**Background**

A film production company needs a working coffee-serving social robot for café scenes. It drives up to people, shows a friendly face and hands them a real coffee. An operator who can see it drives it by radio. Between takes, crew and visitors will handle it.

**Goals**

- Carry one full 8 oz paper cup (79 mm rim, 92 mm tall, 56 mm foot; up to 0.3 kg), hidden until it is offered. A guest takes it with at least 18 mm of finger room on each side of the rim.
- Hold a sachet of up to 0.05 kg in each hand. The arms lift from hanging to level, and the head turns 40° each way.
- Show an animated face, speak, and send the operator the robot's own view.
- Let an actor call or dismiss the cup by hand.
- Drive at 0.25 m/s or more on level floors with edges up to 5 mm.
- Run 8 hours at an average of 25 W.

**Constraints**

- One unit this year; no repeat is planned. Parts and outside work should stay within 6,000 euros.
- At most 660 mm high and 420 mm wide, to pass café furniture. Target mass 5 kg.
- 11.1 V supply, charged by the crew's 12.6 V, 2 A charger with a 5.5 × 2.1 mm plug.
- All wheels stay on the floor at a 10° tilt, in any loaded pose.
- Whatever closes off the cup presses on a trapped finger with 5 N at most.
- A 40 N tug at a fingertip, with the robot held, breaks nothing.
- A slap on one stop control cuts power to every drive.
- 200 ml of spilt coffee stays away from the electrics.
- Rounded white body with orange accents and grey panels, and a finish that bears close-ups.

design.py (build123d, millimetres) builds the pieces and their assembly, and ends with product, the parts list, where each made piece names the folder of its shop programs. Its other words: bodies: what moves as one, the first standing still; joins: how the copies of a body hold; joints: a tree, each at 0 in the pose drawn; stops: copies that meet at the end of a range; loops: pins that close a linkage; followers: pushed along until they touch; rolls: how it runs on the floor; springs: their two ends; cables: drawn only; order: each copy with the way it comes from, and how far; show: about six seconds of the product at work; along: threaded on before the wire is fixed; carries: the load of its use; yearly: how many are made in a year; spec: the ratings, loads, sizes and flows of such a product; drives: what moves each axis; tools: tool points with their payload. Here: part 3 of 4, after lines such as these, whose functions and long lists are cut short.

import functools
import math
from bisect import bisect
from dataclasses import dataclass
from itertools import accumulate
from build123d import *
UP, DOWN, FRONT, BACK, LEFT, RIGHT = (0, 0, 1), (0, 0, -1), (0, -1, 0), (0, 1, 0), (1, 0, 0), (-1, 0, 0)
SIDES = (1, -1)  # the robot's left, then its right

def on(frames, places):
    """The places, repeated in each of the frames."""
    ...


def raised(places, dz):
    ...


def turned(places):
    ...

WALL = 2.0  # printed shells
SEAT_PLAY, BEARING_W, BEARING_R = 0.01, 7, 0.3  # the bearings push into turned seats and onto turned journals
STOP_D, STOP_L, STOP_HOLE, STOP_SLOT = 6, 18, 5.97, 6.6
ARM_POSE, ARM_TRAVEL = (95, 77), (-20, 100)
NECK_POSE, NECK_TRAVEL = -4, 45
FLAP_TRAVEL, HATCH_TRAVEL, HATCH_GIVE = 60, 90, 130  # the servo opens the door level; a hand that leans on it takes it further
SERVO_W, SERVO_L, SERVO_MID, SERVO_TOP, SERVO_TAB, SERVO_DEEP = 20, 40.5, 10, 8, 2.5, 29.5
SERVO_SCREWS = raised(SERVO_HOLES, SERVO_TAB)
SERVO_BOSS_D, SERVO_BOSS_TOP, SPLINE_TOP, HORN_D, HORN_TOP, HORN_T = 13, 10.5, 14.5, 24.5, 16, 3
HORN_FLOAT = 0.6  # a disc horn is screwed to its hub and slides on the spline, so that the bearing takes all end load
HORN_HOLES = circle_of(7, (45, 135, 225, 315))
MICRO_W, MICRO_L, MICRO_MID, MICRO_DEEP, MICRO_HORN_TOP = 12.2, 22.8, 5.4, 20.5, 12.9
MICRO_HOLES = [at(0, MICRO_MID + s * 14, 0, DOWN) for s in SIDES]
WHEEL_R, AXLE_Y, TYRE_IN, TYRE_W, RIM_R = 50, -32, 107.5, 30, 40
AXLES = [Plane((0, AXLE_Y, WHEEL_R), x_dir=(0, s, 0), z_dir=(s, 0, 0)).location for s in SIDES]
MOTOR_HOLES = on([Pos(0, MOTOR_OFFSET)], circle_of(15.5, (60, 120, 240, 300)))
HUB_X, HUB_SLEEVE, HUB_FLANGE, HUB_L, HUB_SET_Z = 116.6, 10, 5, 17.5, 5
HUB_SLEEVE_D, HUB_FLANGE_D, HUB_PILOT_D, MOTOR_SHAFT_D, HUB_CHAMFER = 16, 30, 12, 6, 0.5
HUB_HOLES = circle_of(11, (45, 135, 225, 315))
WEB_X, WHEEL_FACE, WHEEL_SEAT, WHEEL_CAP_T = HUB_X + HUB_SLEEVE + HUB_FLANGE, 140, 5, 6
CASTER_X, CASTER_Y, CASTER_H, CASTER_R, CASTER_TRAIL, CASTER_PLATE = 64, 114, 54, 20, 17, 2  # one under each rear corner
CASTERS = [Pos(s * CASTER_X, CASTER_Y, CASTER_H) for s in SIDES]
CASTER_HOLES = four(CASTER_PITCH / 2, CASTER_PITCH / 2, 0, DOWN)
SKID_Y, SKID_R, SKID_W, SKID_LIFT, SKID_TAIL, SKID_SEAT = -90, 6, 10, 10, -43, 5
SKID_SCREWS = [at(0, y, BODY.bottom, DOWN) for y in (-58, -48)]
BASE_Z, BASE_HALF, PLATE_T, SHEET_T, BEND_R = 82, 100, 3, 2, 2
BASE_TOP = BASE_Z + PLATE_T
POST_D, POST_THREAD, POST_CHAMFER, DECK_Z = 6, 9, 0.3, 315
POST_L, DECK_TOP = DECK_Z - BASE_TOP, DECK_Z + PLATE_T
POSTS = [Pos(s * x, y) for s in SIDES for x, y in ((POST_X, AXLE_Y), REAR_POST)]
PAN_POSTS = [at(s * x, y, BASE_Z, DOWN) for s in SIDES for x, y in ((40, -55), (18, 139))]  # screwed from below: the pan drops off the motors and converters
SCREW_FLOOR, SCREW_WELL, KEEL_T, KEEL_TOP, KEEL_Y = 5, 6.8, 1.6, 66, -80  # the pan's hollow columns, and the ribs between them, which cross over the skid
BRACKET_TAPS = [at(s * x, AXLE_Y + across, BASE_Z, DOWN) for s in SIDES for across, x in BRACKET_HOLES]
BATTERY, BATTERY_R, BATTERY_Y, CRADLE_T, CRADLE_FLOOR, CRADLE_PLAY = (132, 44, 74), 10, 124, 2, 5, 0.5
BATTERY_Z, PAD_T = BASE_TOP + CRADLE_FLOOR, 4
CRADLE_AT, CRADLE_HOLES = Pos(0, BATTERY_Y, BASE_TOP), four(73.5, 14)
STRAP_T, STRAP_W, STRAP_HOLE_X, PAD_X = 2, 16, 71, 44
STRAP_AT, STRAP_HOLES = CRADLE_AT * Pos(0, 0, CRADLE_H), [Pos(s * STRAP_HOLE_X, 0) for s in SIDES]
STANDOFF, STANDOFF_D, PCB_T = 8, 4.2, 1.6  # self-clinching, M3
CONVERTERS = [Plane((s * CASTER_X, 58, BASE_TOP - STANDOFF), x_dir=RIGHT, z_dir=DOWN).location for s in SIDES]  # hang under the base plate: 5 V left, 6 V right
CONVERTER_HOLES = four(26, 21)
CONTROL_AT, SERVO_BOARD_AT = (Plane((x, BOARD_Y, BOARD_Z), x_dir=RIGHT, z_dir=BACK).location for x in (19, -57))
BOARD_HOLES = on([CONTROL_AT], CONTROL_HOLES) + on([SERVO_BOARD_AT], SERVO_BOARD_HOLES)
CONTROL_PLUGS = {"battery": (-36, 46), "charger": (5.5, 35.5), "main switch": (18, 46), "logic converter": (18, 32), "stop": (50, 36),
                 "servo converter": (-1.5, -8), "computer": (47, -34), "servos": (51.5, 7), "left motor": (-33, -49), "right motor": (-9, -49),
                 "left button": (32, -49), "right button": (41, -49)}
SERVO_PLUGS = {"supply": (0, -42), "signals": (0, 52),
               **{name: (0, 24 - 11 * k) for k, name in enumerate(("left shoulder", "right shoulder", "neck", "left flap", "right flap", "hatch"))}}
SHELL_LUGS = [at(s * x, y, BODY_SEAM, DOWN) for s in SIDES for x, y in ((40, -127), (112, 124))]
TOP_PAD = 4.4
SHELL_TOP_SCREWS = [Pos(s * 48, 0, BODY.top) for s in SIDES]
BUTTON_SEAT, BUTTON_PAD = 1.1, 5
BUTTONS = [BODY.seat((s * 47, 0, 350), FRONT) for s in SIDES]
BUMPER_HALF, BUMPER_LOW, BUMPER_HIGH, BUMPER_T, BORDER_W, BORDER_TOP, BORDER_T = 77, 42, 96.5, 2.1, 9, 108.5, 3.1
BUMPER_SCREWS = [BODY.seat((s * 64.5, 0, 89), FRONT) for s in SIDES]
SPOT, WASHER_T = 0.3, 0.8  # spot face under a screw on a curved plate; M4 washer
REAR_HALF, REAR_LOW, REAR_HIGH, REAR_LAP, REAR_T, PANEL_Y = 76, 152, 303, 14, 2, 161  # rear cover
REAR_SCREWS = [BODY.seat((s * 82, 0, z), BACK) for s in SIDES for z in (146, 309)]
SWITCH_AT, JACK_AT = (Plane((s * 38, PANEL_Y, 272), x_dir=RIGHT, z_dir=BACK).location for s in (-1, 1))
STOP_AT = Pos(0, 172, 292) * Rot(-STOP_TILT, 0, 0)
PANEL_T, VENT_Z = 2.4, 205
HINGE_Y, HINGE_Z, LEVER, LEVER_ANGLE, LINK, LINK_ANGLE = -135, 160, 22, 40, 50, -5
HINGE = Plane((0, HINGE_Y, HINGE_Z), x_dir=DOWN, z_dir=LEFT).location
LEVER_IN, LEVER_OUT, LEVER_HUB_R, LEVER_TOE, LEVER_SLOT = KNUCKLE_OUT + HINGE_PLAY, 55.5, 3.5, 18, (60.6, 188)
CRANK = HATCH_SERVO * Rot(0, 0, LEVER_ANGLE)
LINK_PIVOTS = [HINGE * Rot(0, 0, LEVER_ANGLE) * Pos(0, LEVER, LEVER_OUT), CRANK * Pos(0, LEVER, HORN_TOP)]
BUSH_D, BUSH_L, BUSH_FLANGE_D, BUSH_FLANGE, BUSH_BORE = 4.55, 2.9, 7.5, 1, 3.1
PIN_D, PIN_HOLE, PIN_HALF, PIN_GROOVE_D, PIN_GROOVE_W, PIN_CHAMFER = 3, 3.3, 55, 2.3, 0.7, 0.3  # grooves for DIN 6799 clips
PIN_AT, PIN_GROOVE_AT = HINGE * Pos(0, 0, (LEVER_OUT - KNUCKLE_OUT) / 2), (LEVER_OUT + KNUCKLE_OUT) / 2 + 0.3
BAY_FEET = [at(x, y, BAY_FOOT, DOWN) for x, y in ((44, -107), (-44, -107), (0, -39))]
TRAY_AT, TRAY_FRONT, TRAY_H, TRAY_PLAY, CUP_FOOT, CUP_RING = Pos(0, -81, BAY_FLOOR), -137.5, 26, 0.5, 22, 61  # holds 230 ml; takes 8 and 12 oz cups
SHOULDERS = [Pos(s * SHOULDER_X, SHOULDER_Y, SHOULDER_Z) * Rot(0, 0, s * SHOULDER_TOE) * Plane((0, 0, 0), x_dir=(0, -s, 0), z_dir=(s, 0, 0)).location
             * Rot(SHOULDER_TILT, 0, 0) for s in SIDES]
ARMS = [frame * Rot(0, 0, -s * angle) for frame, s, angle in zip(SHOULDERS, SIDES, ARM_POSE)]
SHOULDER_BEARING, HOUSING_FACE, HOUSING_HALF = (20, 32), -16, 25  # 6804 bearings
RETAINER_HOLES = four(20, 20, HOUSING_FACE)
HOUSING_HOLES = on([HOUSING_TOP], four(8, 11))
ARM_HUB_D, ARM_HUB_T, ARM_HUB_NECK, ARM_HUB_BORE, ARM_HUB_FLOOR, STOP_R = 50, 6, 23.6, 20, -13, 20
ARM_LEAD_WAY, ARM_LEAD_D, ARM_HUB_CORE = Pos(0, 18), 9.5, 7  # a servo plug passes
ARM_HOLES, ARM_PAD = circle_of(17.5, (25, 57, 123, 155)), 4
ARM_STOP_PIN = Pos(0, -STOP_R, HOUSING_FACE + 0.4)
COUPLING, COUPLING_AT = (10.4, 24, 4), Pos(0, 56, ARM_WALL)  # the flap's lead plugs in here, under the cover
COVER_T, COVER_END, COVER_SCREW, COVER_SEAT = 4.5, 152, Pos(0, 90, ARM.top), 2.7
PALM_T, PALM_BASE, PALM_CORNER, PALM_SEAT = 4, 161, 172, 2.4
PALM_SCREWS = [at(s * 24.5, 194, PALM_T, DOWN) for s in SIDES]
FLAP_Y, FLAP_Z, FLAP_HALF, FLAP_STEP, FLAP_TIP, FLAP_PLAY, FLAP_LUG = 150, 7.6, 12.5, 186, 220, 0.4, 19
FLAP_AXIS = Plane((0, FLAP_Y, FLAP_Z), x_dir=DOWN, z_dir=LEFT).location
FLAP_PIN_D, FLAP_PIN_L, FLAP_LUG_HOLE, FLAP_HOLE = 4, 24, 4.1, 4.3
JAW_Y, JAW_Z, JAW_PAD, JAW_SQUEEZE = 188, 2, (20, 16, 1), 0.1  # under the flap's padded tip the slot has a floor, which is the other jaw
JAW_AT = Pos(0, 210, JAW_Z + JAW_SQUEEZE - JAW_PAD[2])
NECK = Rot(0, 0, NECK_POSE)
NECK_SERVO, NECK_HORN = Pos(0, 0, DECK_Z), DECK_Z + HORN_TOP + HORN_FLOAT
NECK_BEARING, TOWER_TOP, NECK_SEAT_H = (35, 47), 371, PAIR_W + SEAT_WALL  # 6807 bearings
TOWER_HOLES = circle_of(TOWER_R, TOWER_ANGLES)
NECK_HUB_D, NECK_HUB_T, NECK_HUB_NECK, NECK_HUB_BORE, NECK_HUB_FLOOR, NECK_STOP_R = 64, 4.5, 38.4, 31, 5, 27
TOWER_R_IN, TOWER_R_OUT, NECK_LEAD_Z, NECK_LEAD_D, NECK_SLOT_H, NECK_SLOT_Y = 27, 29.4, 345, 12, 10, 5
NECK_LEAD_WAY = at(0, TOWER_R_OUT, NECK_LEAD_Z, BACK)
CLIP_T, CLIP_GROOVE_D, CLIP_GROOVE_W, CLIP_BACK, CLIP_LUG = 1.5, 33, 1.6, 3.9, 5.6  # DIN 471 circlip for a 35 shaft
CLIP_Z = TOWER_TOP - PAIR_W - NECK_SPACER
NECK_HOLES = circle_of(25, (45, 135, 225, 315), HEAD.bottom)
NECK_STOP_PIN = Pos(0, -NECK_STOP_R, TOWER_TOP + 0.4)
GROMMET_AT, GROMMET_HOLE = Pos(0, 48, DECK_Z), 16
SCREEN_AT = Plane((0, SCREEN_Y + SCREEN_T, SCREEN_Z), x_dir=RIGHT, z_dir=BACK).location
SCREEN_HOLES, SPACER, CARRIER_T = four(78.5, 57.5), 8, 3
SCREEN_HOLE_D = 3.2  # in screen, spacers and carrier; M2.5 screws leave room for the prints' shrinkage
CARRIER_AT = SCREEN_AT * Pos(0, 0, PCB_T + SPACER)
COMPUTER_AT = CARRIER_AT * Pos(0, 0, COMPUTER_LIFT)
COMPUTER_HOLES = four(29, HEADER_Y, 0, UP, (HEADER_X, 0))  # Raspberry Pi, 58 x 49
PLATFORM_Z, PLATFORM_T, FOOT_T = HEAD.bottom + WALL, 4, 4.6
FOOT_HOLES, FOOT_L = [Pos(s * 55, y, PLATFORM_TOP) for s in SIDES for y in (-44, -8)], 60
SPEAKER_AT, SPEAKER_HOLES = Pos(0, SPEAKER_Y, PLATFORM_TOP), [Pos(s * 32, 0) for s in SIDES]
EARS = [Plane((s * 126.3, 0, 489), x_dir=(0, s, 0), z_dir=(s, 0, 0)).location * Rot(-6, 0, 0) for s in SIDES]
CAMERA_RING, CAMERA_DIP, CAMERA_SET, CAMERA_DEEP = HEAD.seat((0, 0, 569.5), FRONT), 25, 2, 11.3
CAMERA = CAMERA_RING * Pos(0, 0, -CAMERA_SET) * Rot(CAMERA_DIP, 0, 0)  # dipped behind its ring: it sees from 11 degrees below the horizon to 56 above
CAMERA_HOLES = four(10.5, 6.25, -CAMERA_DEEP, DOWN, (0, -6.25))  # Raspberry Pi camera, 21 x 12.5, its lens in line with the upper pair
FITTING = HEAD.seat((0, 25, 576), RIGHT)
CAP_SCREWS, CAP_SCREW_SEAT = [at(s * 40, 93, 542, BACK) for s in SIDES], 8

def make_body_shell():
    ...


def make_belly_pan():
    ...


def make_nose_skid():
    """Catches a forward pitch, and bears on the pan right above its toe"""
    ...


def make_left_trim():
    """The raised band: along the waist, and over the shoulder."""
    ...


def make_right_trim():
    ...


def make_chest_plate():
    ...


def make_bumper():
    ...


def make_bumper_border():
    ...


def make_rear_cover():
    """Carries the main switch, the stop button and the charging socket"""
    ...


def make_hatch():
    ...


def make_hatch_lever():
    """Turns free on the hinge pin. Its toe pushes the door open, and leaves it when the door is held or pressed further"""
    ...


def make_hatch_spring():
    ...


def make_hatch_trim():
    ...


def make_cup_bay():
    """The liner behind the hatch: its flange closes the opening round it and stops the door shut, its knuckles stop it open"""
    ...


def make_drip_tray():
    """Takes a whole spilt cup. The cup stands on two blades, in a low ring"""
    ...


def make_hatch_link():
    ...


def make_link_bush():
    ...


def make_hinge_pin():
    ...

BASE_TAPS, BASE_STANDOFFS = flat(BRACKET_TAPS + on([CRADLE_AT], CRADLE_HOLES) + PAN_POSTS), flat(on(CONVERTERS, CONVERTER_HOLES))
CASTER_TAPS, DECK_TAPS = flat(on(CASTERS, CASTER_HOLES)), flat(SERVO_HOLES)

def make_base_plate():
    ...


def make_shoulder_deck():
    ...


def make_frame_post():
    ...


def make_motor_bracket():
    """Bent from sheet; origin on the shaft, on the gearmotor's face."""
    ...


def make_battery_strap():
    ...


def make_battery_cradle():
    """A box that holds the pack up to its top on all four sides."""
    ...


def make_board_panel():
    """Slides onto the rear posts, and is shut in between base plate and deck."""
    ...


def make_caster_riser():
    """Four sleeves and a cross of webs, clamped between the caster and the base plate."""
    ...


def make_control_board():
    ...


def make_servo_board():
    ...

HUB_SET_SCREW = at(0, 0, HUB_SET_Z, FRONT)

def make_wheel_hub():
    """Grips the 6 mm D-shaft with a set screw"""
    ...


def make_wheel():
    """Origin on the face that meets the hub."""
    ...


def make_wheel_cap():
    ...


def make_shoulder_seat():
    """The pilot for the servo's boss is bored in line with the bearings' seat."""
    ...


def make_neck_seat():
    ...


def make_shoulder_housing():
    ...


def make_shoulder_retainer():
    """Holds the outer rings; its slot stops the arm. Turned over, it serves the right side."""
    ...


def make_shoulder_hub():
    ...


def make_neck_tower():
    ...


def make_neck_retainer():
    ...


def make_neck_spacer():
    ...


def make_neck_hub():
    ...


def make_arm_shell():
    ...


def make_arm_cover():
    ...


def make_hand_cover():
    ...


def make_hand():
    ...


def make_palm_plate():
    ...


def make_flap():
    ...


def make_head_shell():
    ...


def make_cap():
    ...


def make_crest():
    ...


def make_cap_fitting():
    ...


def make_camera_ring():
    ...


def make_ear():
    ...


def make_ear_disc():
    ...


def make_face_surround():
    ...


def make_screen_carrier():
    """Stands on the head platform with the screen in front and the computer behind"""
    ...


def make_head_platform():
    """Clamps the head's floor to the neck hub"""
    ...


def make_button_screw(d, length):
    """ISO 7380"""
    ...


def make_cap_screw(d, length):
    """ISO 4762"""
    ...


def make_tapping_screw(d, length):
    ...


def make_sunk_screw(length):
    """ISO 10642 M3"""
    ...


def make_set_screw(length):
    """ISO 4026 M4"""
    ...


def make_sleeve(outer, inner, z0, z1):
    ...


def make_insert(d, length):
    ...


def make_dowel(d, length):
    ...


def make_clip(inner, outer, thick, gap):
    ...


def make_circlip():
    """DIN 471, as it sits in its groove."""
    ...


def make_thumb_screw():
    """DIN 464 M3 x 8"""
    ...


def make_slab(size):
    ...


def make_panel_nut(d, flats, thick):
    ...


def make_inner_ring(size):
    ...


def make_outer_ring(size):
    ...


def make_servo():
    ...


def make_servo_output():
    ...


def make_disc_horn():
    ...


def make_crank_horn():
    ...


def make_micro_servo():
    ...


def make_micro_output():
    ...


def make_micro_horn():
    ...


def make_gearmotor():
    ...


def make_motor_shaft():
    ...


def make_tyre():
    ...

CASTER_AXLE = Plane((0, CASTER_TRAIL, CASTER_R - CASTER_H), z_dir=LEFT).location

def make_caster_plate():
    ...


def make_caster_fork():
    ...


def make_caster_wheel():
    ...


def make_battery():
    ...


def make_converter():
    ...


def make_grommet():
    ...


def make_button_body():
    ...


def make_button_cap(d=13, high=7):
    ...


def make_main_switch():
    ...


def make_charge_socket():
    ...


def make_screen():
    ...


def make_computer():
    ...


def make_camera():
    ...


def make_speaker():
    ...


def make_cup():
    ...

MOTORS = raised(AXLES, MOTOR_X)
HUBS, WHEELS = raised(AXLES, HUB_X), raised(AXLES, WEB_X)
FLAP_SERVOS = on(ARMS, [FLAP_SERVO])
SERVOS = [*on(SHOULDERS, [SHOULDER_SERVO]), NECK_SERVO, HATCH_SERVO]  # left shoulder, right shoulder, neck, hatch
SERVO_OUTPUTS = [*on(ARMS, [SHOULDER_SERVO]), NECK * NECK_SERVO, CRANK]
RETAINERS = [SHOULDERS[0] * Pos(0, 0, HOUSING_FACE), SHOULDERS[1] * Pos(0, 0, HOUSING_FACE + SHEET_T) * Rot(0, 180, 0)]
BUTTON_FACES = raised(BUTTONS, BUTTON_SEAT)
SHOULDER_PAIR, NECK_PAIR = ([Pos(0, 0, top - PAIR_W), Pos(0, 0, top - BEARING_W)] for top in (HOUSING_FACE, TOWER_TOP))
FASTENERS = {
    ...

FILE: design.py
    "Shell insert": ("INSERT", 3, 5, SHELL_LUGS + raised(REAR_SCREWS, -SPOT)),
    "Skid insert": ("INSERT", 3, 5, SKID_SCREWS),
    "Bay insert": ("INSERT", 3, 5, BAY_FEET),
    "Cradle insert": ("INSERT", 3, 5, on([STRAP_AT], STRAP_HOLES)),
    "Panel insert": ("INSERT", 3, 5, BOARD_HOLES),
    "Hatch insert": ("INSERT", 3, 4, LINK_PIVOTS[:1]),
    "Wheel insert": ("INSERT", 3, 5, raised(AXLES, WHEEL_FACE)),
    "Housing insert": ("INSERT", 3, 5, on(SHOULDERS, RETAINER_HOLES + HOUSING_HOLES)),
    "Tower insert": ("INSERT", 3, 5, raised(TOWER_HOLES, TOWER_TOP) + turned(raised(TOWER_HOLES, DECK_TOP)) + raised(SHELL_TOP_SCREWS, -TOP_PAD)),
    "Arm insert": ("INSERT", 3, 5, on(ARMS, [COVER_SCREW])),
    "Hand insert": ("INSERT", 3, 5, on(ARMS, PALM_SCREWS)),
    "Platform insert": ("INSERT", 3, 4, on([NECK], FOOT_HOLES + on([SPEAKER_AT], SPEAKER_HOLES))),
    "Face insert": ("INSERT", 2.5, 5, on([NECK * SCREEN_AT], SCREEN_HOLES)),
    "Cap insert": ("INSERT", 3, 5, on([NECK], CAP_SCREWS)),
    "Motor screw": ("ISO7380", 3, 6, on(MOTORS, raised(MOTOR_HOLES, SHEET_T))),
    "Bracket screw": ("ISO7380", 3, 5, raised(BRACKET_TAPS, SHEET_T)),
    "Post screw": ("ISO4762", 3, 10, turned(raised(POSTS, BASE_Z)) + raised(POSTS, DECK_TOP)),
    "Pan screw": ("ISO4762", 3, 8, raised(PAN_POSTS, SCREW_FLOOR)),
    "Caster screw": ("ISO7380", 4, 35, on(CASTERS, raised(CASTER_HOLES, CASTER_PLATE))),
    "Cradle screw": ("ISO4762", 3, 8, on([CRADLE_AT], raised(CRADLE_HOLES, CRADLE_FLOOR))),
    "Skid screw": ("ISO4762", 3, 10, raised(SKID_SCREWS, SKID_SEAT)),
    "Converter screw": ("ISO7380", 3, 6, on(CONVERTERS, raised(CONVERTER_HOLES, PCB_T))),
    "Board screw": ("ISO7380", 3, 6, raised(BOARD_HOLES, PCB_T)),
    "Servo screw": ("TAPPING", 2.9, 9.5, on(SERVOS[:2] + SERVOS[3:], SERVO_SCREWS)),
    "Neck servo screw": ("ISO4762", 3, 6, on([NECK_SERVO], SERVO_SCREWS)),
    "Horn screw": ("ISO7380", 3, 6, raised([CRANK], HORN_TOP)),
    "Retainer screw": ("ISO7380", 3, 6, raised(on(SHOULDERS, RETAINER_HOLES) + raised(TOWER_HOLES, TOWER_TOP), SHEET_T)),
    "Housing screw": ("ISO7380", 3, 8, raised(on(SHOULDERS, HOUSING_HOLES) + turned(raised(TOWER_HOLES, DECK_TOP)), PLATE_T)),
    "Shoulder hub screw": ("ISO4762", 3, 20, on(ARMS, raised(HORN_HOLES, ARM_HUB_FLOOR))),
    "Neck hub screw": ("ISO4762", 3, 8, on([NECK], raised(HORN_HOLES, NECK_HORN + NECK_HUB_FLOOR))),
    "Bay screw": ("ISO4762", 3, 10, raised(BAY_FEET, SCREW_FLOOR)),
    "Link screw": ("ISO7380", 3, 6, raised(LINK_PIVOTS, BUSH_L)),
    "Shell screw": ("ISO4762", 3, 10, raised(SHELL_LUGS, SCREW_FLOOR)),
    "Top screw": ("ISO10642", 3, 10, SHELL_TOP_SCREWS),
    "Bumper screw": ("ISO7380", 4, 8, raised(BUMPER_SCREWS, BUMPER_T - SPOT + WASHER_T)),
    "Rear screw": ("ISO7380", 3, 6, raised(REAR_SCREWS, REAR_T - SPOT)),
    "Wheel screw": ("ISO4762", 3, 10, on(WHEELS, raised(HUB_HOLES, WHEEL_SEAT))),
    "Wheel cap screw": ("ISO7380", 3, 8, raised(AXLES, WHEEL_FACE + WHEEL_CAP_T / 2)),
    "Arm screw": ("ISO7380", 3, 10, on(ARMS, raised(ARM_HOLES, ARM_PAD))),
    "Cover screw": ("ISO7380", 3, 8, on(ARMS, raised([COVER_SCREW], COVER_SEAT))),
    "Palm screw": ("ISO7380", 3, 8, on(ARMS, raised(PALM_SCREWS, PALM_SEAT))),
    "Flap servo screw": ("TAPPING", 2.2, 8, on(FLAP_SERVOS, raised(MICRO_HOLES, SERVO_TAB))),
    "Flap horn screw": ("ISO4762", 2, 5, raised(FLAP_SERVOS, MICRO_HORN_TOP)),
    "Head screw": ("ISO7380", 3, 10, on([NECK], raised(NECK_HOLES, WALL + PLATFORM_T))),
    "Platform screw": ("ISO7380", 3, 8, on([NECK], raised(FOOT_HOLES + on([SPEAKER_AT], SPEAKER_HOLES), FOOT_T))),
    "Screen screw": ("ISO4762", 2.5, 18, on([NECK * CARRIER_AT], raised(SCREEN_HOLES, CARRIER_T))),
    "Computer screw": ("TAPPING", 2.2, 8, on([NECK * COMPUTER_AT], raised(COMPUTER_HOLES, PCB_T))),
    "Camera screw": ("TAPPING", 2, 6, on([NECK * CAMERA], raised(CAMERA_HOLES, 1))),
    "Cap screw": ("ISO7380", 3, 12, on([NECK], raised(CAP_SCREWS, CAP_SCREW_SEAT))),
    "Set screw": ("ISO4026", 4, 5, on(HUBS, raised([HUB_SET_SCREW], 2.5 + 5))),
    "Stop pin": ("ISO2338", STOP_D, STOP_L, on(ARMS, [ARM_STOP_PIN]) + [NECK * NECK_STOP_PIN]),
    "Flap pin": ("ISO2338", FLAP_PIN_D, FLAP_PIN_L, on(ARMS, raised([FLAP_AXIS], FLAP_LUG - FLAP_PIN_L))),
    "Standoff": ("STANDOFF", 3, STANDOFF, raised(on(CONVERTERS, CONVERTER_HOLES), -STANDOFF)),
}


def copies(part, places):
    return [place * part for place in places]


def fasteners(name):
    standard, d, length, places = FASTENERS[name]
    make = {"INSERT": make_insert, "ISO7380": make_button_screw, "ISO4762": make_cap_screw, "TAPPING": make_tapping_screw, "ISO2338": make_dowel,
            "ISO10642": lambda d, length: make_sunk_screw(length), "ISO4026": lambda d, length: make_set_screw(length),
            "STANDOFF": lambda d, length: make_sleeve(STANDOFF_D, d, 0, length)}[standard]
    return copies(make(d, length), places)


if __name__ == "__main__":
    assembly = Compound(children=[
        make_belly_pan(),  # Belly pan-1
        make_nose_skid(),  # Nose skid-1
        make_body_shell(),  # Body shell-1
        make_left_trim(),  # Left trim-1
        make_right_trim(),  # Right trim-1
        make_chest_plate(),  # Chest plate-1
        make_bumper(),  # Bumper-1
        make_bumper_border(),  # Bumper border-1
        *copies(make_sleeve(9, 4.3, 0, WASHER_T), raised(BUMPER_SCREWS, BUMPER_T - SPOT)),  # Bumper washer
        make_rear_cover(),  # Rear cover-1
        *copies(make_button_body(), BUTTON_FACES),  # Button body
        STOP_AT * make_button_body(),  # Stop body-1
        *copies(make_button_cap(), BUTTON_FACES),  # Button cap
        STOP_AT * make_button_cap(24, 10),  # Stop cap-1
        *copies(make_panel_nut(16, 19, 3), turned(raised(BUTTONS, -BUTTON_PAD) + raised([STOP_AT], -PANEL_T))),  # Button nut
        SWITCH_AT * make_main_switch(),  # Main switch-1
        JACK_AT * make_charge_socket(),  # Charge socket-1
        JACK_AT * Pos(0, 0, -PANEL_T - 4) * make_panel_nut(8, 13, 4),  # Socket nut-1
        Pos(0, 0, BASE_Z) * make_base_plate(),  # Base plate-1
        Pos(0, 0, DECK_Z) * make_shoulder_deck(),  # Shoulder deck-1
        *copies(make_frame_post(), raised(POSTS, BASE_TOP)),  # Frame post
        GROMMET_AT * make_grommet(),  # Grommet-1
        CRADLE_AT * make_battery_cradle(),  # Battery cradle-1
        Pos(0, BATTERY_Y, BATTERY_Z) * make_battery(),  # Battery-1
        *copies(make_slab((30, STRAP_W, PAD_T)), [STRAP_AT * Pos(s * PAD_X, 0, -PAD_T) for s in SIDES]),  # Battery pad
        STRAP_AT * make_battery_strap(),  # Battery strap-1
        *copies(make_thumb_screw(), on([STRAP_AT], raised(STRAP_HOLES, STRAP_T))),  # Strap screw
        CONVERTERS[0] * make_converter(),  # Logic converter-1
        CONVERTERS[1] * make_converter(),  # Servo converter-1
        make_board_panel(),  # Board panel-1
        CONTROL_AT * make_control_board(),  # Control board-1
        SERVO_BOARD_AT * make_servo_board(),  # Servo board-1
        *copies(make_motor_bracket(), MOTORS),  # Motor bracket
        *copies(make_gearmotor(), MOTORS),  # Gearmotor
        *copies(make_motor_shaft(), MOTORS),  # Motor shaft
        *copies(make_wheel_hub(), HUBS),  # Wheel hub
        *copies(make_wheel(), WHEELS),  # Wheel
        *copies(make_tyre(), raised(AXLES, TYRE_IN)),  # Tyre
        *copies(make_wheel_cap(), raised(AXLES, WHEEL_FACE)),  # Wheel cap
        *copies(make_caster_riser(), CASTERS),  # Caster riser
        *copies(make_caster_plate(), CASTERS),  # Caster plate
        *copies(make_caster_fork(), CASTERS),  # Caster fork
        *copies(make_caster_wheel(), on(CASTERS, [CASTER_AXLE])),  # Caster wheel
        *copies(make_servo(), SERVOS),  # Servo
        *copies(make_servo_output(), SERVO_OUTPUTS),  # Servo output
        *copies(make_disc_horn(), raised(SERVO_OUTPUTS[:3], HORN_FLOAT)),  # Disc horn
        CRANK * make_crank_horn(),  # Crank horn-1
        make_cup_bay(),  # Cup bay-1
        TRAY_AT * make_drip_tray(),  # Drip tray-1
        TRAY_AT * Pos(0, 0, CUP_FOOT) * make_cup(),  # Cup-1
        make_hatch(),  # Hatch-1
        make_hatch_trim(),  # Hatch trim-1
        HINGE * make_hatch_lever(),  # Hatch lever-1
        make_hatch_spring(),  # Hatch spring-1
        PIN_AT * make_hinge_pin(),  # Hinge pin-1
        *copies(make_clip(PIN_GROOVE_D, 6, 0.6, 1.9), raised([PIN_AT, PIN_AT * Rot(180, 0, 0)], PIN_GROOVE_AT + 0.05)),  # Hinge clip
        *copies(make_link_bush(), LINK_PIVOTS),  # Link bush
        LINK_PIVOTS[0] * Pos(0, 0, BUSH_FLANGE + 0.2) * Rot(0, 0, LINK_ANGLE - LEVER_ANGLE) * make_hatch_link(),  # Hatch link-1
        *copies(make_shoulder_housing(), SHOULDERS),  # Shoulder housing
        *copies(make_shoulder_seat(), raised(SHOULDERS, HOUSING_FACE)),  # Shoulder seat
        *copies(make_shoulder_retainer(), RETAINERS),  # Shoulder retainer
        *copies(make_outer_ring(SHOULDER_BEARING), on(SHOULDERS, SHOULDER_PAIR)),  # Shoulder outer ring
        *copies(make_inner_ring(SHOULDER_BEARING), on(ARMS, SHOULDER_PAIR)),  # Shoulder inner ring
        *copies(make_shoulder_hub(), ARMS),  # Shoulder hub
        *copies(make_sleeve(ARM_LEAD_D, ARM_LEAD_D - 2, -ARM_HUB_T - 1, 1), on(ARMS, [ARM_LEAD_WAY])),  # Shoulder grommet
        *copies(make_arm_shell(), ARMS),  # Arm shell
        *copies(make_slab(COUPLING), on(ARMS, [COUPLING_AT])),  # Flap coupling
        *copies(make_arm_cover(), ARMS),  # Arm cover
        *copies(make_hand(), ARMS),  # Hand
        *copies(make_hand_cover(), ARMS),  # Hand cover
        *copies(make_palm_plate(), ARMS),  # Palm plate
        *copies(make_flap(), ARMS),  # Flap
        *copies(make_slab(JAW_PAD), on(ARMS, [JAW_AT])),  # Flap pad
        *copies(make_micro_servo(), FLAP_SERVOS),  # Micro servo
        *copies(make_micro_output(), FLAP_SERVOS),  # Micro output
        *copies(make_micro_horn(), FLAP_SERVOS),  # Micro horn
        make_neck_tower(),  # Neck tower-1
        Pos(0, 0, TOWER_TOP) * make_neck_seat(),  # Neck seat-1
        Pos(0, 0, TOWER_TOP) * make_neck_retainer(),  # Neck retainer-1
        *copies(make_outer_ring(NECK_BEARING), NECK_PAIR),  # Neck outer ring
        *copies(make_inner_ring(NECK_BEARING), NECK_PAIR),  # Neck inner ring
        Pos(0, 0, CLIP_Z) * make_neck_spacer(),  # Neck spacer-1
        NECK * Pos(0, 0, CLIP_Z - CLIP_T) * make_circlip(),  # Neck clip-1
        NECK * make_neck_hub(),  # Neck hub-1
        NECK_LEAD_WAY * make_sleeve(NECK_LEAD_D, NECK_LEAD_D - 2.5, -4.5, 1),  # Neck grommet-1
        NECK * make_head_shell(),  # Head shell-1
        NECK * make_head_platform(),  # Head platform-1
        NECK * make_face_surround(),  # Face surround-1
        NECK * SCREEN_AT * make_screen(),  # Screen-1
        *copies(make_sleeve(7, SCREEN_HOLE_D, PCB_T, PCB_T + SPACER), on([NECK * SCREEN_AT], SCREEN_HOLES)),  # Screen spacer
        NECK * CARRIER_AT * make_screen_carrier(),  # Screen carrier-1
        NECK * COMPUTER_AT * make_computer(),  # Computer-1
        NECK * SPEAKER_AT * make_speaker(),  # Speaker-1
        *copies(make_ear(), on([NECK], EARS)),  # Ear
        *copies(make_ear_disc(), on([NECK], EARS)),  # Ear disc
        NECK * make_cap(),  # Cap-1
        NECK * make_crest(),  # Crest-1
        NECK * make_cap_fitting(),  # Cap fitting-1
        NECK * CAMERA_RING * make_camera_ring(),  # Camera ring-1
        NECK * CAMERA * make_camera(),  # Camera-1
        *fasteners("Bumper insert"),  # Bumper insert
        *fasteners("Shell insert"),  # Shell insert
        *fasteners("Skid insert"),  # Skid insert
        *fasteners("Bay insert"),  # Bay insert
        *fasteners("Cradle insert"),  # Cradle insert
        *fasteners("Panel insert"),  # Panel insert
        *fasteners("Hatch insert"),  # Hatch insert
        *fasteners("Wheel insert"),  # Wheel insert
        *fasteners("Housing insert"),  # Housing insert
        *fasteners("Tower insert"),  # Tower insert
        *fasteners("Arm insert"),  # Arm insert
        *fasteners("Hand insert"),  # Hand insert
        *fasteners("Platform insert"),  # Platform insert
        *fasteners("Face insert"),  # Face insert
        *fasteners("Cap insert"),  # Cap insert
        *fasteners("Motor screw"),  # Motor screw
        *fasteners("Bracket screw"),  # Bracket screw
        *fasteners("Post screw"),  # Post screw
        *fasteners("Pan screw"),  # Pan screw
        *fasteners("Caster screw"),  # Caster screw
        *fasteners("Cradle screw"),  # Cradle screw
        *fasteners("Skid screw"),  # Skid screw
        *fasteners("Converter screw"),  # Converter screw
        *fasteners("Board screw"),  # Board screw
        *fasteners("Servo screw"),  # Servo screw
        *fasteners("Neck servo screw"),  # Neck servo screw
        *fasteners("Horn screw"),  # Horn screw
        *fasteners("Retainer screw"),  # Retainer screw
        *fasteners("Housing screw"),  # Housing screw
        *fasteners("Shoulder hub screw"),  # Shoulder hub screw
        *fasteners("Neck hub screw"),  # Neck hub screw
        *fasteners("Bay screw"),  # Bay screw
        *fasteners("Link screw"),  # Link screw
        *fasteners("Shell screw"),  # Shell screw
        *fasteners("Top screw"),  # Top screw
        *fasteners("Bumper screw"),  # Bumper screw
        *fasteners("Rear screw"),  # Rear screw
        *fasteners("Wheel screw"),  # Wheel screw
        *fasteners("Wheel cap screw"),  # Wheel cap screw
        *fasteners("Arm screw"),  # Arm screw
        *fasteners("Cover screw"),  # Cover screw
        *fasteners("Palm screw"),  # Palm screw
        *fasteners("Flap servo screw"),  # Flap servo screw
        *fasteners("Flap horn screw"),  # Flap horn screw
        *fasteners("Head screw"),  # Head screw
        *fasteners("Platform screw"),  # Platform screw
        *fasteners("Screen screw"),  # Screen screw
        *fasteners("Computer screw"),  # Computer screw
        *fasteners("Camera screw"),  # Camera screw
        *fasteners("Cap screw"),  # Cap screw
        *fasteners("Set screw"),  # Set screw
        *fasteners("Stop pin"),  # Stop pin
        *fasteners("Flap pin"),  # Flap pin
        *fasteners("Standoff"),  # Standoff
    ])


# ---------------------------------------------------------------- the product

def each(name, first, last=None):
    return [f"{name}-{k}" for k in range(first, (last or first) + 1)]


def sided(k, *names, count=1):
    """The copies on side k: 0 is the left, 1 the right."""
    return [copy for name in names for copy in each(name, k * count + 1, (k + 1) * count)]


def every(*names):
    return [copy for name in names for copy in each(name, 1, len(FASTENERS[name][3]))]


def first(*names):
    return [f"{name}-1" for name in names]


def spot(place):
    return [round(v, 3) for v in place.position]


def way(place, local=UP):
    return [round(v, 5) for v in (place * Pos(*local)).position - place.position]


def put(names, source=None, travel=30):
    return {"put": names, "from": list(source), "travel": travel} if source else {"put": names}


def drive_in(names, sign=1):
    """Steps for fasteners, each along its own axis."""
    ways = {}
    for copy in names:
        name, _, k = copy.rpartition("-")
        _, _, length, places = FASTENERS[name]
        ways.setdefault((tuple(way(places[int(k) - 1], (0, 0, sign))), length + 4), []).append(copy)
    return [put(some, source, travel) for (source, travel), some in ways.items()]


def group(name, steps, source=None, travel=60, path=None):
    """Built aside, then put in as one."""
    return [{"group": name, "steps": steps}, {"put": [f"@{name}"], "path": path} if path else put([f"@{name}"], source, travel)]


def made(name, material, finish):
    return name, {"folder": name.lower().replace(" ", "_"), "material": material, "finish": finish}


def tapped(d, places, depth):
    pitch = {2: 0.4, 3: 0.5, 4: 0.7}[d]
    return [{"male": False, "d": d, "pitch": pitch, "from": spot(p), "to": spot(p * Pos(0, 0, -depth))} for p in places]


WHITE, ORANGE, AMBER, GREY, BLACK = "#f0f0f2 paint", "#ec7232 paint", "#ee8f0a plastic", "#8d9097 paint", "#141416 paint"
INNER = "#3a3d42 plastic"
MADE = dict([
    *(made(n, "PA12", WHITE) for n in ("Belly pan", "Body shell", "Rear cover", "Hatch", "Head shell", "Ear", "Arm shell", "Hand")),
    *(made(n, "PA12", ORANGE) for n in ("Left trim", "Right trim", "Hatch trim", "Bumper border", "Crest", "Cap fitting", "Ear disc", "Arm cover", "Hand cover", "Wheel cap")),
    *(made(n, "PA12", GREY) for n in ("Chest plate", "Bumper", "Cap")),
    made("Face surround", "PA12", BLACK), made("Camera ring", "PA12", "#45464a paint"),
    made("Palm plate", "PETG", AMBER), made("Flap", "PETG", AMBER), made("Wheel", "PETG", "#e8e8e8 plastic"),
    *(made(n, "PA12", WHITE) for n in ("Cup bay", "Drip tray")),  # the paint seals the porous nylon against spilt coffee
    *(made(n, "PA12", "#e8e8e8 plastic") for n in ("Screen carrier", "Battery cradle", "Board panel", "Hatch lever")),
    made("Nose skid", "PA12", "#141416 plastic"),
    *(made(n, "PETG", INNER) for n in ("Caster riser", "Shoulder housing", "Neck tower", "Head platform")),
    *(made(n, "aluminium 6061-T6", "aluminium") for n in ("Base plate", "Shoulder deck", "Frame post", "Wheel hub", "Shoulder hub", "Neck hub", "Shoulder seat", "Neck seat", "Neck spacer")),
    *(made(n, "aluminium 5052-H32", "aluminium") for n in ("Motor bracket", "Battery strap", "Shoulder retainer", "Neck retainer")),
    made("Hatch link", "stainless steel 304", "stainless steel"), made("Hinge pin", "stainless steel 303", "stainless steel"),
    made("Link bush", "brass C360", "brass"), made("Hatch spring", "stainless spring steel 301", "stainless steel"),
    made("Control board", "FR4", "green"), made("Servo board", "FR4", "green"),
])


def bought(name, finish, grams, material=None, **more):
    return {"bought": name, "finish": finish, "grams": grams, **({"material": material} if material else {}), **more}


GEARMOTOR = "DC gear motor JGB37-520, 12 V 66 rpm 90:1, 6 mm D-shaft, with two-channel Hall encoder"
SERVO = "standard servo MG996R, metal gears, 6 V 1.0 N m"
MICRO = "micro servo MG90S, metal gears, 6 V 0.2 N m"
CASTER_UNIT = "swivel caster, 40 mm nylon wheel"
PUSH_BUTTON = "panel push button switch 16 mm, 3 A, red"
STOP_BUTTON = "latching emergency stop switch 16 mm, two 3 A break contacts"
NECK_UNIT = "ball bearing 6807-2Z 35 x 47 x 7"
M16 = [{"male": True, "d": 16, "pitch": 1, "from": [0, 0, 0], "to": [0, 0, -13]}]
BOUGHT = {
    "Gearmotor": bought(GEARMOTOR, "steel", 170, "steel", threads=tapped(3, MOTOR_HOLES, 6)),
    "Motor shaft": bought(GEARMOTOR, "steel", 8, "steel"),
    "Tyre": bought("rubber tyre 100 x 30, bore 80", "#3d5560 rubber", 70, "rubber"),
    "Caster plate": bought(CASTER_UNIT, "zinc steel", 25, "steel"),
    "Caster fork": bought(CASTER_UNIT, "zinc steel", 25, "steel"),
    "Caster wheel": bought(CASTER_UNIT, "white plastic", 18, "PA6"),
    "Bumper washer": {"bought": "ISO7089 M4", "finish": "zinc steel"},
    "Servo": bought(SERVO, "black plastic", 52.5, "PA6-GF30"),
    "Servo output": bought(SERVO, "brass", 2.5, "brass", threads=tapped(3, [Pos(0, 0, SPLINE_TOP)], 7)),
    "Disc horn": bought("aluminium disc horn 25T, 24.5 mm", "#1f6fb0 paint", 4, "aluminium", threads=tapped(3, raised(HORN_HOLES, HORN_TOP), HORN_T)),
    "Crank horn": bought("aluminium arm horn 25T, 22 mm", "#1f6fb0 paint", 3, "aluminium", threads=tapped(3, [Pos(0, LEVER, HORN_TOP)], HORN_T)),
    "Micro servo": bought(MICRO, "black plastic", 12, "PC"),
    "Micro output": bought(MICRO, "brass", 1.4, "brass", threads=tapped(2, [Pos(0, 0, 11.5)], 5)),
    "Micro horn": bought("nylon arm horn 20T", "black plastic", 0.3, "PA6"),
    "Shoulder outer ring": {"bought": "BEARING 6804"},
    "Shoulder inner ring": {"bought": "BEARING 6804"},
    "Neck outer ring": bought(NECK_UNIT, "steel", 18, "steel"),
    "Neck inner ring": bought(NECK_UNIT, "steel", 11, "steel"),
    "Neck clip": bought("circlip DIN 471 35 x 1.5", "blackened steel", 4, "spring steel", flexible=True),
    "Hinge clip": {"bought": "DIN6799 2.3"},
    "Grommet": bought("rubber grommet 11 x 16", "black rubber", 1.5, "rubber"),
    "Neck grommet": bought("rubber sleeve grommet 9.5 x 12 x 5.5", "black rubber", 0.3, "rubber"),
    "Shoulder grommet": bought("slit rubber sleeve grommet 7.5 x 9.5 x 8", "black rubber", 0.3, "rubber"),
    "Flap coupling": bought("keyed in-line socket of a 600 mm servo extension lead, 3 poles, 3 A", "black plastic", 1, "PA6"),
    "Flap pad": bought("self-adhesive silicone pad 20 x 16 x 1", "black rubber", 0.4, "silicone"),
    "Strap screw": bought("knurled thumb screw DIN 464 M3 x 8", "zinc steel", 3.7, "steel", threads=[{"male": True, "d": 3, "pitch": 0.5, "from": [0, 0, 0], "to": [0, 0, -8]}]),
    "Battery": bought("lithium-ion battery pack 3S4P of 21700 cells, 11.1 V 20 Ah, with 20 A protection board and thermistor", "#2458b8 plastic", 880),
    "Battery pad": bought("self-adhesive foam pad 30 x 16 x 4", "black foam", 0.3, "foam"),

    "Servo converter": bought("step-down converter module 12 V to 6 V 15 A", "#1d4f9c plastic", 90),
    "Logic converter": bought("step-down converter module 12 V to 5 V 4 A", "#1d4f9c plastic", 50),
    "Button body": bought(PUSH_BUTTON, "black plastic", 4, "PC", threads=M16),
    "Button cap": bought(PUSH_BUTTON, "#d8231f plastic", 1, "PC"),
    "Stop body": bought(STOP_BUTTON, "#e6c21a plastic", 10, "PC", threads=M16),
    "Stop cap": bought(STOP_BUTTON, "#d8231f plastic", 3, "PC"),
    "Button nut": bought("panel nut M16 x 1", "zinc steel", 2, "steel", threads=[{"male": False, "d": 16, "pitch": 1, "from": [0, 0, 0], "to": [0, 0, 3]}]),
    "Main switch": {"bought": "SWITCH rocker"},
    "Charge socket": {"bought": "JACK 5.5x2.1"},
    "Socket nut": {"bought": "ISO4035 M8x1"},
    "Screen": bought("7 inch HDMI LCD module 1024 x 600, 5 V 2.5 W", "#3b3d3a plastic", 230),
    "Screen spacer": bought("nylon spacer 3.2 x 7 x 8", "white plastic", 0.3, "PA6"),
    "Computer": bought("single-board computer Raspberry Pi 3B+ with Wi-Fi, 5 V 5 W", "#2c7a3a plastic", 45),
    "Camera": bought("Raspberry Pi Camera Module 3 Wide, CSI, 102 x 67 degrees", "black plastic", 4),
    "Speaker": bought("boxed USB speaker with amplifier, 5 V 2 W", "black plastic", 25),
    "Cup": bought("paper cup 8 oz, full", "#b98a58 paint", 240, "card", prop=True),
    **{name: {"bought": f"{standard} {'' if standard in ('TAPPING', 'ISO2338') else 'M'}{d}x{length}"} for name, (standard, d, length, _) in FASTENERS.items()},
}
for name, d, places, depth in (("Base plate", 3, raised(BASE_TAPS, PLATE_T), PLATE_T), ("Shoulder deck", 3, raised(DECK_TAPS, PLATE_T), PLATE_T),
                               ("Frame post", 3, [Pos(0, 0, POST_L), Rot(180, 0, 0)], POST_THREAD),
                               ("Shoulder hub", 3, ARM_HOLES, ARM_HUB_T), ("Neck hub", 3, NECK_HOLES, NECK_HUB_T)):
    MADE[name]["threads"] = tapped(d, places, depth)
MADE["Base plate"]["threads"] += tapped(4, raised(CASTER_TAPS, PLATE_T), PLATE_T)
MADE["Hatch spring"]["flexible"] = True
MADE["Wheel hub"]["threads"] = (tapped(3, raised(HUB_HOLES, HUB_SLEEVE + HUB_FLANGE), HUB_FLANGE)
                                + tapped(4, raised([HUB_SET_SCREW], HUB_SLEEVE_D / 2), (HUB_SLEEVE_D - MOTOR_SHAFT_D) / 2))
for name in ("Bumper screw", "Cover screw", "Palm screw", "Wheel cap screw", "Top screw", "Cap screw", "Rear screw"):
    BOUGHT[name]["finish"] = "zinc steel"

NAMES = ("left", "right")
BODIES = {
    "frame": first("Base plate"),
    "head": first("Neck hub", "Neck spacer", "Neck clip", "Head shell", "Head platform", "Face surround", "Screen", "Screen carrier", "Computer", "Speaker",
                  "Cap", "Crest", "Cap fitting", "Camera ring", "Camera")
    + each("Neck inner ring", 1, 2) + each("Ear", 1, 2) + each("Ear disc", 1, 2) + each("Screen spacer", 1, 4) + [f"{n}-3" for n in ("Servo output", "Disc horn", "Stop pin")]
    + every("Platform insert", "Face insert", "Cap insert", "Neck hub screw", "Head screw", "Platform screw", "Screen screw",
            "Computer screw", "Camera screw", "Cap screw"),
    "hatch": first("Hatch", "Hatch trim"),
    "hatch lever": first("Hatch lever", "Hatch insert", "Link bush", "Link screw"),
    "hatch crank": ["Crank horn-1", "Servo output-4", "Horn screw-1", "Link bush-2", "Link screw-2"],
    "hatch link": first("Hatch link"),
}
for k, side in enumerate(NAMES):
    BODIES[f"{side} wheel"] = sided(k, "Motor shaft", "Wheel hub", "Set screw", "Wheel", "Tyre", "Wheel insert", "Wheel cap", "Wheel cap screw") + sided(k, "Wheel screw", count=4)
    BODIES[f"{side} caster fork"], BODIES[f"{side} caster wheel"] = sided(k, "Caster fork"), sided(k, "Caster wheel")
    BODIES[f"{side} arm"] = (sided(k, "Arm shell", "Servo output", "Disc horn", "Shoulder hub", "Shoulder grommet", "Flap coupling", "Stop pin", "Arm insert", "Arm cover",
                                   "Cover screw", "Hand", "Hand cover", "Palm plate", "Micro servo", "Flap pin")
                             + sided(k, "Shoulder inner ring", "Hand insert", "Palm screw", "Flap servo screw", count=2)
                             + sided(k, "Arm screw", "Shoulder hub screw", count=4))
    BODIES[f"{side} flap"] = sided(k, "Flap", "Flap pad", "Micro output", "Micro horn", "Flap horn screw")


def joined(names, host, how):
    return [[name, host, how] for name in names]


JOINS = [
    *joined(every("Bumper insert", "Skid insert"), "Belly pan-1", "press"), *joined(every("Shell insert"), "Body shell-1", "press"),
    *joined(every("Bay insert"), "Cup bay-1", "press"), *joined(every("Cradle insert"), "Battery cradle-1", "press"),
    *joined(every("Panel insert"), "Board panel-1", "press"), *joined(every("Hatch insert"), "Hatch lever-1", "press"),
    *joined(every("Tower insert"), "Neck tower-1", "press"), ["Neck seat-1", "Neck tower-1", "glue"], ["Stop pin-3", "Neck hub-1", "press"],
    ["Neck grommet-1", "Neck tower-1", "glue"],
    *joined(every("Platform insert"), "Head platform-1", "press"), *joined(every("Face insert"), "Face surround-1", "press"),
    *joined(every("Cap insert"), "Cap-1", "press"), *joined(every("Standoff"), "Base plate-1", "press"),
    *joined(first("Left trim", "Right trim", "Chest plate"), "Body shell-1", "glue"), *joined(first("Crest", "Cap fitting", "Camera ring"), "Cap-1", "glue"),
    *joined(each("Ear", 1, 2) + each("Ear disc", 1, 2), "Head shell-1", "glue"),
    ["Bumper border-1", "Belly pan-1", "glue"], ["Hatch trim-1", "Hatch-1", "glue"], *joined(each("Battery pad", 1, 2), "Battery strap-1", "glue"),
    ["Main switch-1", "Rear cover-1", "snap"], ["Drip tray-1", "Cup bay-1", "rests"], ["Cup-1", "Drip tray-1", "rests"],
]
for k in (0, 1):
    for names, host, how in ((sided(k, "Wheel insert"), "Wheel", "press"), (sided(k, "Tyre"), "Wheel", "glue"), (sided(k, "Housing insert", count=8), "Shoulder housing", "press"),
                             (sided(k, "Shoulder seat"), "Shoulder housing", "glue"), (sided(k, "Stop pin"), "Shoulder hub", "press"), (sided(k, "Arm insert"), "Arm shell", "press"),
                             (sided(k, "Hand insert", count=2), "Hand", "press"), (sided(k, "Hand"), "Arm shell", "glue"), (sided(k, "Hand cover"), "Hand", "glue"),
                             (sided(k, "Micro horn"), "Flap", "glue"), (sided(k, "Flap pad"), "Flap", "glue"), (sided(k, "Flap coupling"), "Arm shell", "glue"),
                             (sided(k, "Shoulder grommet"), "Shoulder hub", "glue")):
        JOINS += joined(names, f"{host}-{k + 1}", how)


def hinge(name, parent, child, place, local=UP, **more):
    return {"name": name, "type": "hinge", "on": parent, "moves": child, "at": spot(place), "axis": way(place, local), **more}


def drive(joint, by, rated, peak, speed):
    return {"joint": joint, "by": by, "rated": rated, "peak": peak, "speed": speed, "brake": False}


# The controller keeps each servo a degree or two short of its stops, and opens a flap only while that arm is raised clear of the body.
# It holds the wheels' speed by their encoders and ramps it at 1 m/s2. The servo board measures each servo's own current: above what its rated torque
# takes (1 A, a flap 0.25 A) for 0.2 s it eases that servo's pulse back until the current is down to that, so that a flap grips with 1.2 N and stays cool.
JOINTS = [
    hinge("neck", "frame", "head", Pos(0, 0, TOWER_TOP - BEARING_W), range=[-NECK_TRAVEL - NECK_POSE, NECK_TRAVEL - NECK_POSE]),
    hinge("hatch drive", "frame", "hatch crank", CRANK * Pos(0, 0, SERVO_TOP), range=[0, HATCH_TRAVEL]),
    hinge("hatch lever", "frame", "hatch lever", HINGE * Pos(0, 0, (LEVER_IN + LEVER_OUT) / 2)),
    hinge("hatch", "frame", "hatch", HINGE, range=[0, HATCH_GIVE]),
    hinge("hatch link", "hatch crank", "hatch link", LINK_PIVOTS[1] * Pos(0, 0, 2)),
]
DRIVES = [drive("neck", ["Servo-3", "Servo output-3"], 0.35, 1.0, 60), drive("hatch drive", ["Servo-4", "Servo output-4"], 0.35, 1.0, 30)]
for k, (side, s) in enumerate(zip(NAMES, SIDES)):
    JOINTS += [
        hinge(f"{side} wheel", "frame", f"{side} wheel", MOTORS[k], (0, 0, s)),
        hinge(f"{side} caster swivel", "frame", f"{side} caster fork", CASTERS[k] * Pos(0, 0, -7)),
        hinge(f"{side} caster wheel", f"{side} caster fork", f"{side} caster wheel", CASTERS[k] * CASTER_AXLE),
        hinge(f"{side} shoulder", "frame", f"{side} arm", SHOULDERS[k] * Pos(0, 0, HOUSING_FACE - BEARING_W), (0, 0, -s), range=[end - ARM_POSE[k] for end in ARM_TRAVEL]),
        hinge(f"{side} flap", f"{side} arm", f"{side} flap", ARMS[k] * FLAP_AXIS, DOWN, range=[0, FLAP_TRAVEL]),
    ]
    DRIVES += [drive(f"{side} wheel", sided(k, "Gearmotor", "Motor shaft"), 0.4, 1.3, 360),  # at 11.1 V and the drivers' 2 A
               drive(f"{side} shoulder", sided(k, "Servo", "Servo output"), 0.35, 1.0, 60),
               drive(f"{side} flap", sided(k, "Micro servo", "Micro output"), 0.07, 0.2, 120)]


def motor_steps(k):
    return [*group(f"{NAMES[k]} motor", [put(sided(k, "Motor bracket")), put(sided(k, "Gearmotor", "Motor shaft"), way(AXLES[k], DOWN), 40),
                                         *drive_in(sided(k, "Motor screw", count=4))], DOWN),
            *drive_in(sided(k, "Bracket screw", count=4))]


def shoulder_steps(k):
    out = way(SHOULDERS[k])
    return [*group(f"{NAMES[k]} shoulder", [
        put(sided(k, "Shoulder housing")), *drive_in(sided(k, "Housing insert", count=8)), put(sided(k, "Shoulder seat"), out),
        put(sided(k, "Servo", "Servo output"), way(SHOULDERS[k], DOWN)), *drive_in(sided(k, "Servo screw", count=4)),
        put(sided(k, "Disc horn"), out),
        *(put(sided(2 * k + n, "Shoulder outer ring", "Shoulder inner ring"), out) for n in (0, 1)),
        put(sided(k, "Shoulder retainer"), out), *drive_in(sided(k, "Retainer screw", count=4))], DOWN),
        *drive_in(sided(k, "Housing screw", count=4))]


def arm_steps(k):
    out, inward = way(ARMS[k]), way(ARMS[k], DOWN)
    palm = [put(sided(k, "Palm plate")),
            *group(f"{NAMES[k]} flap", [put(sided(k, "Flap")), put(sided(k, "Flap pad"), out, 10), put(sided(k, "Micro horn"), way(ARMS[k], RIGHT), 10)], inward, 30),
            put(sided(k, "Micro servo", "Micro output"), way(ARMS[k], RIGHT), 40), *drive_in(sided(k, "Flap servo screw", count=2)),
            put(sided(k, "Flap horn screw"), way(ARMS[k], LEFT), 40), *drive_in(sided(k, "Flap pin"))]
    hand = [put(sided(k, "Hand")), *drive_in(sided(k, "Hand insert", count=2)), put(sided(k, "Hand cover"), out, 10),
            *group(f"{NAMES[k]} palm", palm, inward, 30), *drive_in(sided(k, "Palm screw", count=2))]
    hub = [put(sided(k, "Shoulder hub")), *drive_in(sided(k, "Stop pin")), put(sided(k, "Shoulder grommet"), out, 15)]  # the extension lead is threaded on the bench, before its grommet
    return [*group(f"{NAMES[k]} shoulder hub", hub, out, 40),
            *drive_in(sided(k, "Shoulder hub screw", count=4)),
            *group(f"{NAMES[k]} arm", [put(sided(k, "Arm shell")), *drive_in(sided(k, "Arm insert")), *group(f"{NAMES[k]} hand", hand, way(ARMS[k], BACK), 20)], out, 20),
            *drive_in(sided(k, "Arm screw", count=4)), put(sided(k, "Flap coupling"), out, 35), put(sided(k, "Arm cover"), out, 10), *drive_in(sided(k, "Cover screw"))]


def wheel_steps(k):
    out, inward = way(AXLES[k]), way(AXLES[k], DOWN)
    return [put(sided(k, "Wheel hub"), out, 40), *drive_in(sided(k, "Set screw")),
            *group(f"{NAMES[k]} wheel", [put(sided(k, "Wheel")), *drive_in(sided(k, "Wheel insert")), put(sided(k, "Tyre"), inward, 35)], out, 50),
            *drive_in(sided(k, "Wheel screw", count=4)), put(sided(k, "Wheel cap"), out, 10), *drive_in(sided(k, "Wheel cap screw"))]


def button_steps(k):
    return [put(sided(k, "Button body", "Button cap"), way(BUTTONS[k])), put(sided(k, "Button nut"), way(BUTTONS[k], DOWN), 20)]


BEHIND = way(NECK, BACK)
CHASSIS = [
    put(first("Base plate")), *drive_in(every("Standoff"), -1), put(each("Frame post", 1, 4), UP), *drive_in(each("Post screw", 1, 4)),
    *motor_steps(0), *motor_steps(1),
    put(first("Servo converter", "Logic converter"), DOWN), *drive_in(every("Converter screw")),
    *group("cradle", [put(first("Battery cradle")), *drive_in(every("Cradle insert"))], UP), *drive_in(every("Cradle screw")),
    *group("boards", [put(first("Board panel")), *drive_in(every("Panel insert")), put(first("Control board", "Servo board"), BACK),
                      *drive_in(every("Board screw"))], UP, 240),
]
NECK_CARTRIDGE = [  # built on the bench, where the pliers have room
    put(first("Neck hub")), *drive_in(["Stop pin-3"]), put(first("Neck retainer"), DOWN, 45),
    *(put(sided(n, "Neck outer ring", "Neck inner ring"), DOWN, 45) for n in (1, 0)), put(first("Neck seat"), DOWN, 45),
    put(first("Neck spacer"), DOWN), put(first("Neck clip"), DOWN), put(["Disc horn-3"], DOWN, 10), *drive_in(every("Neck hub screw")),
]
DECK = [
    put(first("Shoulder deck")), put(first("Grommet"), UP, 10),
    *group("neck", [put(first("Neck tower")), *drive_in(every("Tower insert")), put(first("Neck grommet"), BACK, 15),
                    *group("neck cartridge", NECK_CARTRIDGE, UP, 45), *drive_in(each("Retainer screw", 9, 12))], UP),
    put(["Servo-3", "Servo output-3"], DOWN),  # its spline slides into the horn before the screws of tower and servo are tightened
    *drive_in(each("Housing screw", 9, 12)), *drive_in(every("Neck servo screw")), *shoulder_steps(0), *shoulder_steps(1),
]
HATCH_UNIT = [
    put(first("Cup bay")), *drive_in(every("Bay insert")), put(["Servo-4", "Servo output-4"], RIGHT), *drive_in(each("Servo screw", 9, 12)),
    put(first("Crank horn"), LEFT, 10), *drive_in(every("Horn screw")),
    {"put": first("Drip tray"), "path": [[0, 0, 34], [0, -115, 0]]}, {"put": first("Cup"), "path": [[0, 0, 8], [0, -115, 0]]},
    put(first("Hatch spring"), DOWN, 20), *group("door", [put(first("Hatch")), put(first("Hatch trim"), FRONT, 10)], FRONT, 40),
    *group("lever", [put(first("Hatch lever")), *drive_in(every("Hatch insert"))], BACK, 10),
    put(first("Hinge pin"), LEFT, 125), put(each("Hinge clip", 1, 2), DOWN, 10),
    put(each("Link bush", 1, 2), LEFT, 10), put(first("Hatch link"), LEFT, 10), *drive_in(every("Link screw")),
]
SHELL = [
    put(first("Body shell")), *drive_in(every("Shell insert")), put(first("Left trim"), LEFT, 90), put(first("Right trim"), RIGHT, 90),
    put(first("Chest plate"), FRONT), *button_steps(0), *button_steps(1),
]
PAN = [
    put(first("Belly pan")), *drive_in(every("Bumper insert", "Skid insert")), put(first("Nose skid"), DOWN), *drive_in(every("Skid screw")),
]
FACE_UNIT = [
    put(first("Face surround")), *drive_in(every("Face insert")), put(first("Screen"), BEHIND), put(each("Screen spacer", 1, 4), BEHIND),
    put(first("Screen carrier"), BEHIND), *drive_in(every("Screen screw")), put(first("Computer"), BEHIND), *drive_in(every("Computer screw")),
]
ORDER = [
    *CHASSIS, *group("deck", DECK, UP, 90), *drive_in(each("Post screw", 5, 8)),
    *group("shell", SHELL, UP, 290), *drive_in(every("Top screw")),
    *group("pan", PAN, DOWN, 130), *drive_in(every("Pan screw", "Shell screw")),
    put(each("Caster riser", 1, 2), DOWN, 60), *(put(sided(k, "Caster plate", "Caster fork", "Caster wheel"), DOWN, 60) for k in (0, 1)), *drive_in(every("Caster screw")),
    *group("hatch unit", HATCH_UNIT, FRONT, 125), *drive_in(every("Bay screw")),
    *arm_steps(0), *arm_steps(1),
    *group("head", [put(first("Head shell")), *(put(sided(k, name), way(NECK * EARS[k]), 15) for name in ("Ear disc", "Ear") for k in (0, 1))], UP, 20),
    *group("platform", [put(first("Head platform")), *drive_in(every("Platform insert"))], UP, 180), *drive_in(every("Head screw")),
    *group("face", FACE_UNIT, path=[way(NECK, (0, 8, 0)), way(NECK, (0, 62, 20)), [0, 0, 160]]), *drive_in(each("Platform screw", 1, 4)),
    put(first("Speaker"), UP, 180), *drive_in(each("Platform screw", 5, 6)),
    *group("cap", [put(first("Cap")), *drive_in(every("Cap insert")), put(first("Crest"), UP, 25), put(first("Cap fitting"), way(NECK * FITTING), 15),
                   put(first("Camera ring"), way(NECK * CAMERA_RING), 10), put(first("Camera"), way(NECK * CAMERA, DOWN), 15), *drive_in(every("Camera screw"))], UP, 25),
    *drive_in(every("Cap screw")),
    *wheel_steps(0), *wheel_steps(1),
    put(first("Bumper border"), FRONT), put(first("Bumper"), FRONT),
    *(put(sided(k, "Bumper washer"), way(BUMPER_SCREWS[k]), 10) for k in (0, 1)), *drive_in(every("Bumper screw")),
    {"put": first("Battery"), "path": [[0, 0, 85], [0, 70, 0]]},
    *group("strap", [put(first("Battery strap")), put(each("Battery pad", 1, 2), DOWN)], path=[[0, 0, 10], [0, 70, 0]]),
    *({"put": sided(k, "Strap screw"), "path": [[0, 0, 12], [-s * 15, 0, 0], [0, 70, 0]]} for k, s in enumerate(SIDES)),
    *group("rear cover", [put(first("Rear cover")), put(first("Main switch"), BACK), put(first("Charge socket"), BACK), put(first("Socket nut"), FRONT, 15),
                          put(first("Stop body", "Stop cap"), way(STOP_AT)), put(["Button nut-3"], way(STOP_AT, DOWN), 70)], BACK, 40),
    *drive_in(every("Rear screw")),
]


FLAT_LEAD, WIRE, SERVO_WIRES = 1.3, 1.3, ("#5a3018", "red", "orange")  # AWG 22


def stations(body, frame, *points):
    return [(body, (frame * Pos(*point)).position) for point in points]


def fixed(*points):
    return stations("frame", Location(), *points)


def plug(name, rise=22):
    """Goes straight into a socket of either board."""
    board_at, xy = (CONTROL_AT, CONTROL_PLUGS[name]) if name in CONTROL_PLUGS else (SERVO_BOARD_AT, SERVO_PLUGS[name])
    return stations("frame", board_at, (*xy, PCB_T + rise), (*xy, PCB_T))


def headings(route):
    steps = [(b - a).normalized() for (_, a), (_, b) in zip(route, route[1:])]
    return [steps[0], *((a + b).normalized() for a, b in zip(steps, steps[1:])), steps[-1]]


def cable(d, colour, route):
    return {"d": d, "finish": f"{colour} plastic",
            "through": [[body, [round(v, 1) for v in point], [round(v, 2) for v in w]] for (body, point), w in zip(route, headings(route))]}


def twin(d, route, start=(2, 0, 0), end=(2, 0, 0)):
    """A red and a black wire side by side, spread to their terminals."""
    def beside(s):
        offsets = [Vector(start), *[Vector(0.6 * d, 0, 0)] * (len(route) - 3), Vector(end), Vector(end)]
        return [(body, point + offset * s) for (body, point), offset in zip(route, offsets)]
    return [cable(d, "red", beside(-1)), cable(d, "black", beside(1))]


def loom(colours, route, d=WIRE):
    """Thin wires that lie together."""
    across, wires, radius = Vector(1, 2, 3), [[] for _ in colours], 0.52 * d / math.sin(math.pi / len(colours))
    for (body, point), heading in zip(route, headings(route)):
        across = (across - heading * across.dot(heading)).normalized()
        for k, wire in enumerate(wires):
            turn = 2 * math.pi * k / len(wires)
            wire.append((body, point + (across * math.cos(turn) + heading.cross(across) * math.sin(turn)) * radius))
    return [cable(d, colour, wire) for colour, wire in zip(colours, wires)]


def to_servo_board(name):
    """Round the board's outer edge, at the height of the socket."""
    z = plug(name)[0][1].Z
    return fixed((-70, 38, z), (-79, 58, z), (-79, 84, z), (-70, 97, z)) + plug(name, 20)


def servo_lead(place, name, *points):
    return loom(SERVO_WIRES, stations("frame", place, (0, SERVO_MID - SERVO_L / 2, -24), (0, -15, -24), (0, -21, -31), (0, -16, -40)) + fixed(*points) + to_servo_board(name))


def under_the_board(name):
    x = plug(name)[0][1].X
    return fixed((x, 45, 152), (x, 80, 156), (x, 94, 170)) + plug(name, 18)


def service_loop(place, deep, name):
    """Hangs slack, so that the rear cover can be set down beside the robot."""
    start, end = stations("frame", place, (0, 0, -deep), (0, 0, -deep - 10)), plug(name)
    x0, x1 = start[0][1].X, end[0][1].X
    return start + fixed((x0, 138, 238), (x0, 136, 202), ((x0 + x1) / 2, 121, 186), (x1, 107, 204), (x1, 104, end[0][1].Z - 18)) + end


def up_the_neck(x):
    """Held by the tower's grommet, then free along the axis, with a bow of slack above the hub."""
    return (fixed((x, 48, 310), (x, 48, 326), (x, 43, 340), (x, 31, NECK_LEAD_Z), (x, 15, NECK_LEAD_Z), (x, 4, 351), (x, 0, 364))
            + stations("head", NECK, (x, 0, 398), (x, 12, 418), (x + 5, -6, 450)))


def through_the_base(s):
    """Up between the front sleeves of the caster's riser."""
    return fixed((s * CASTER_X, 93, 78), (s * CASTER_X, 93, 100), (s * 66, 91, 150))
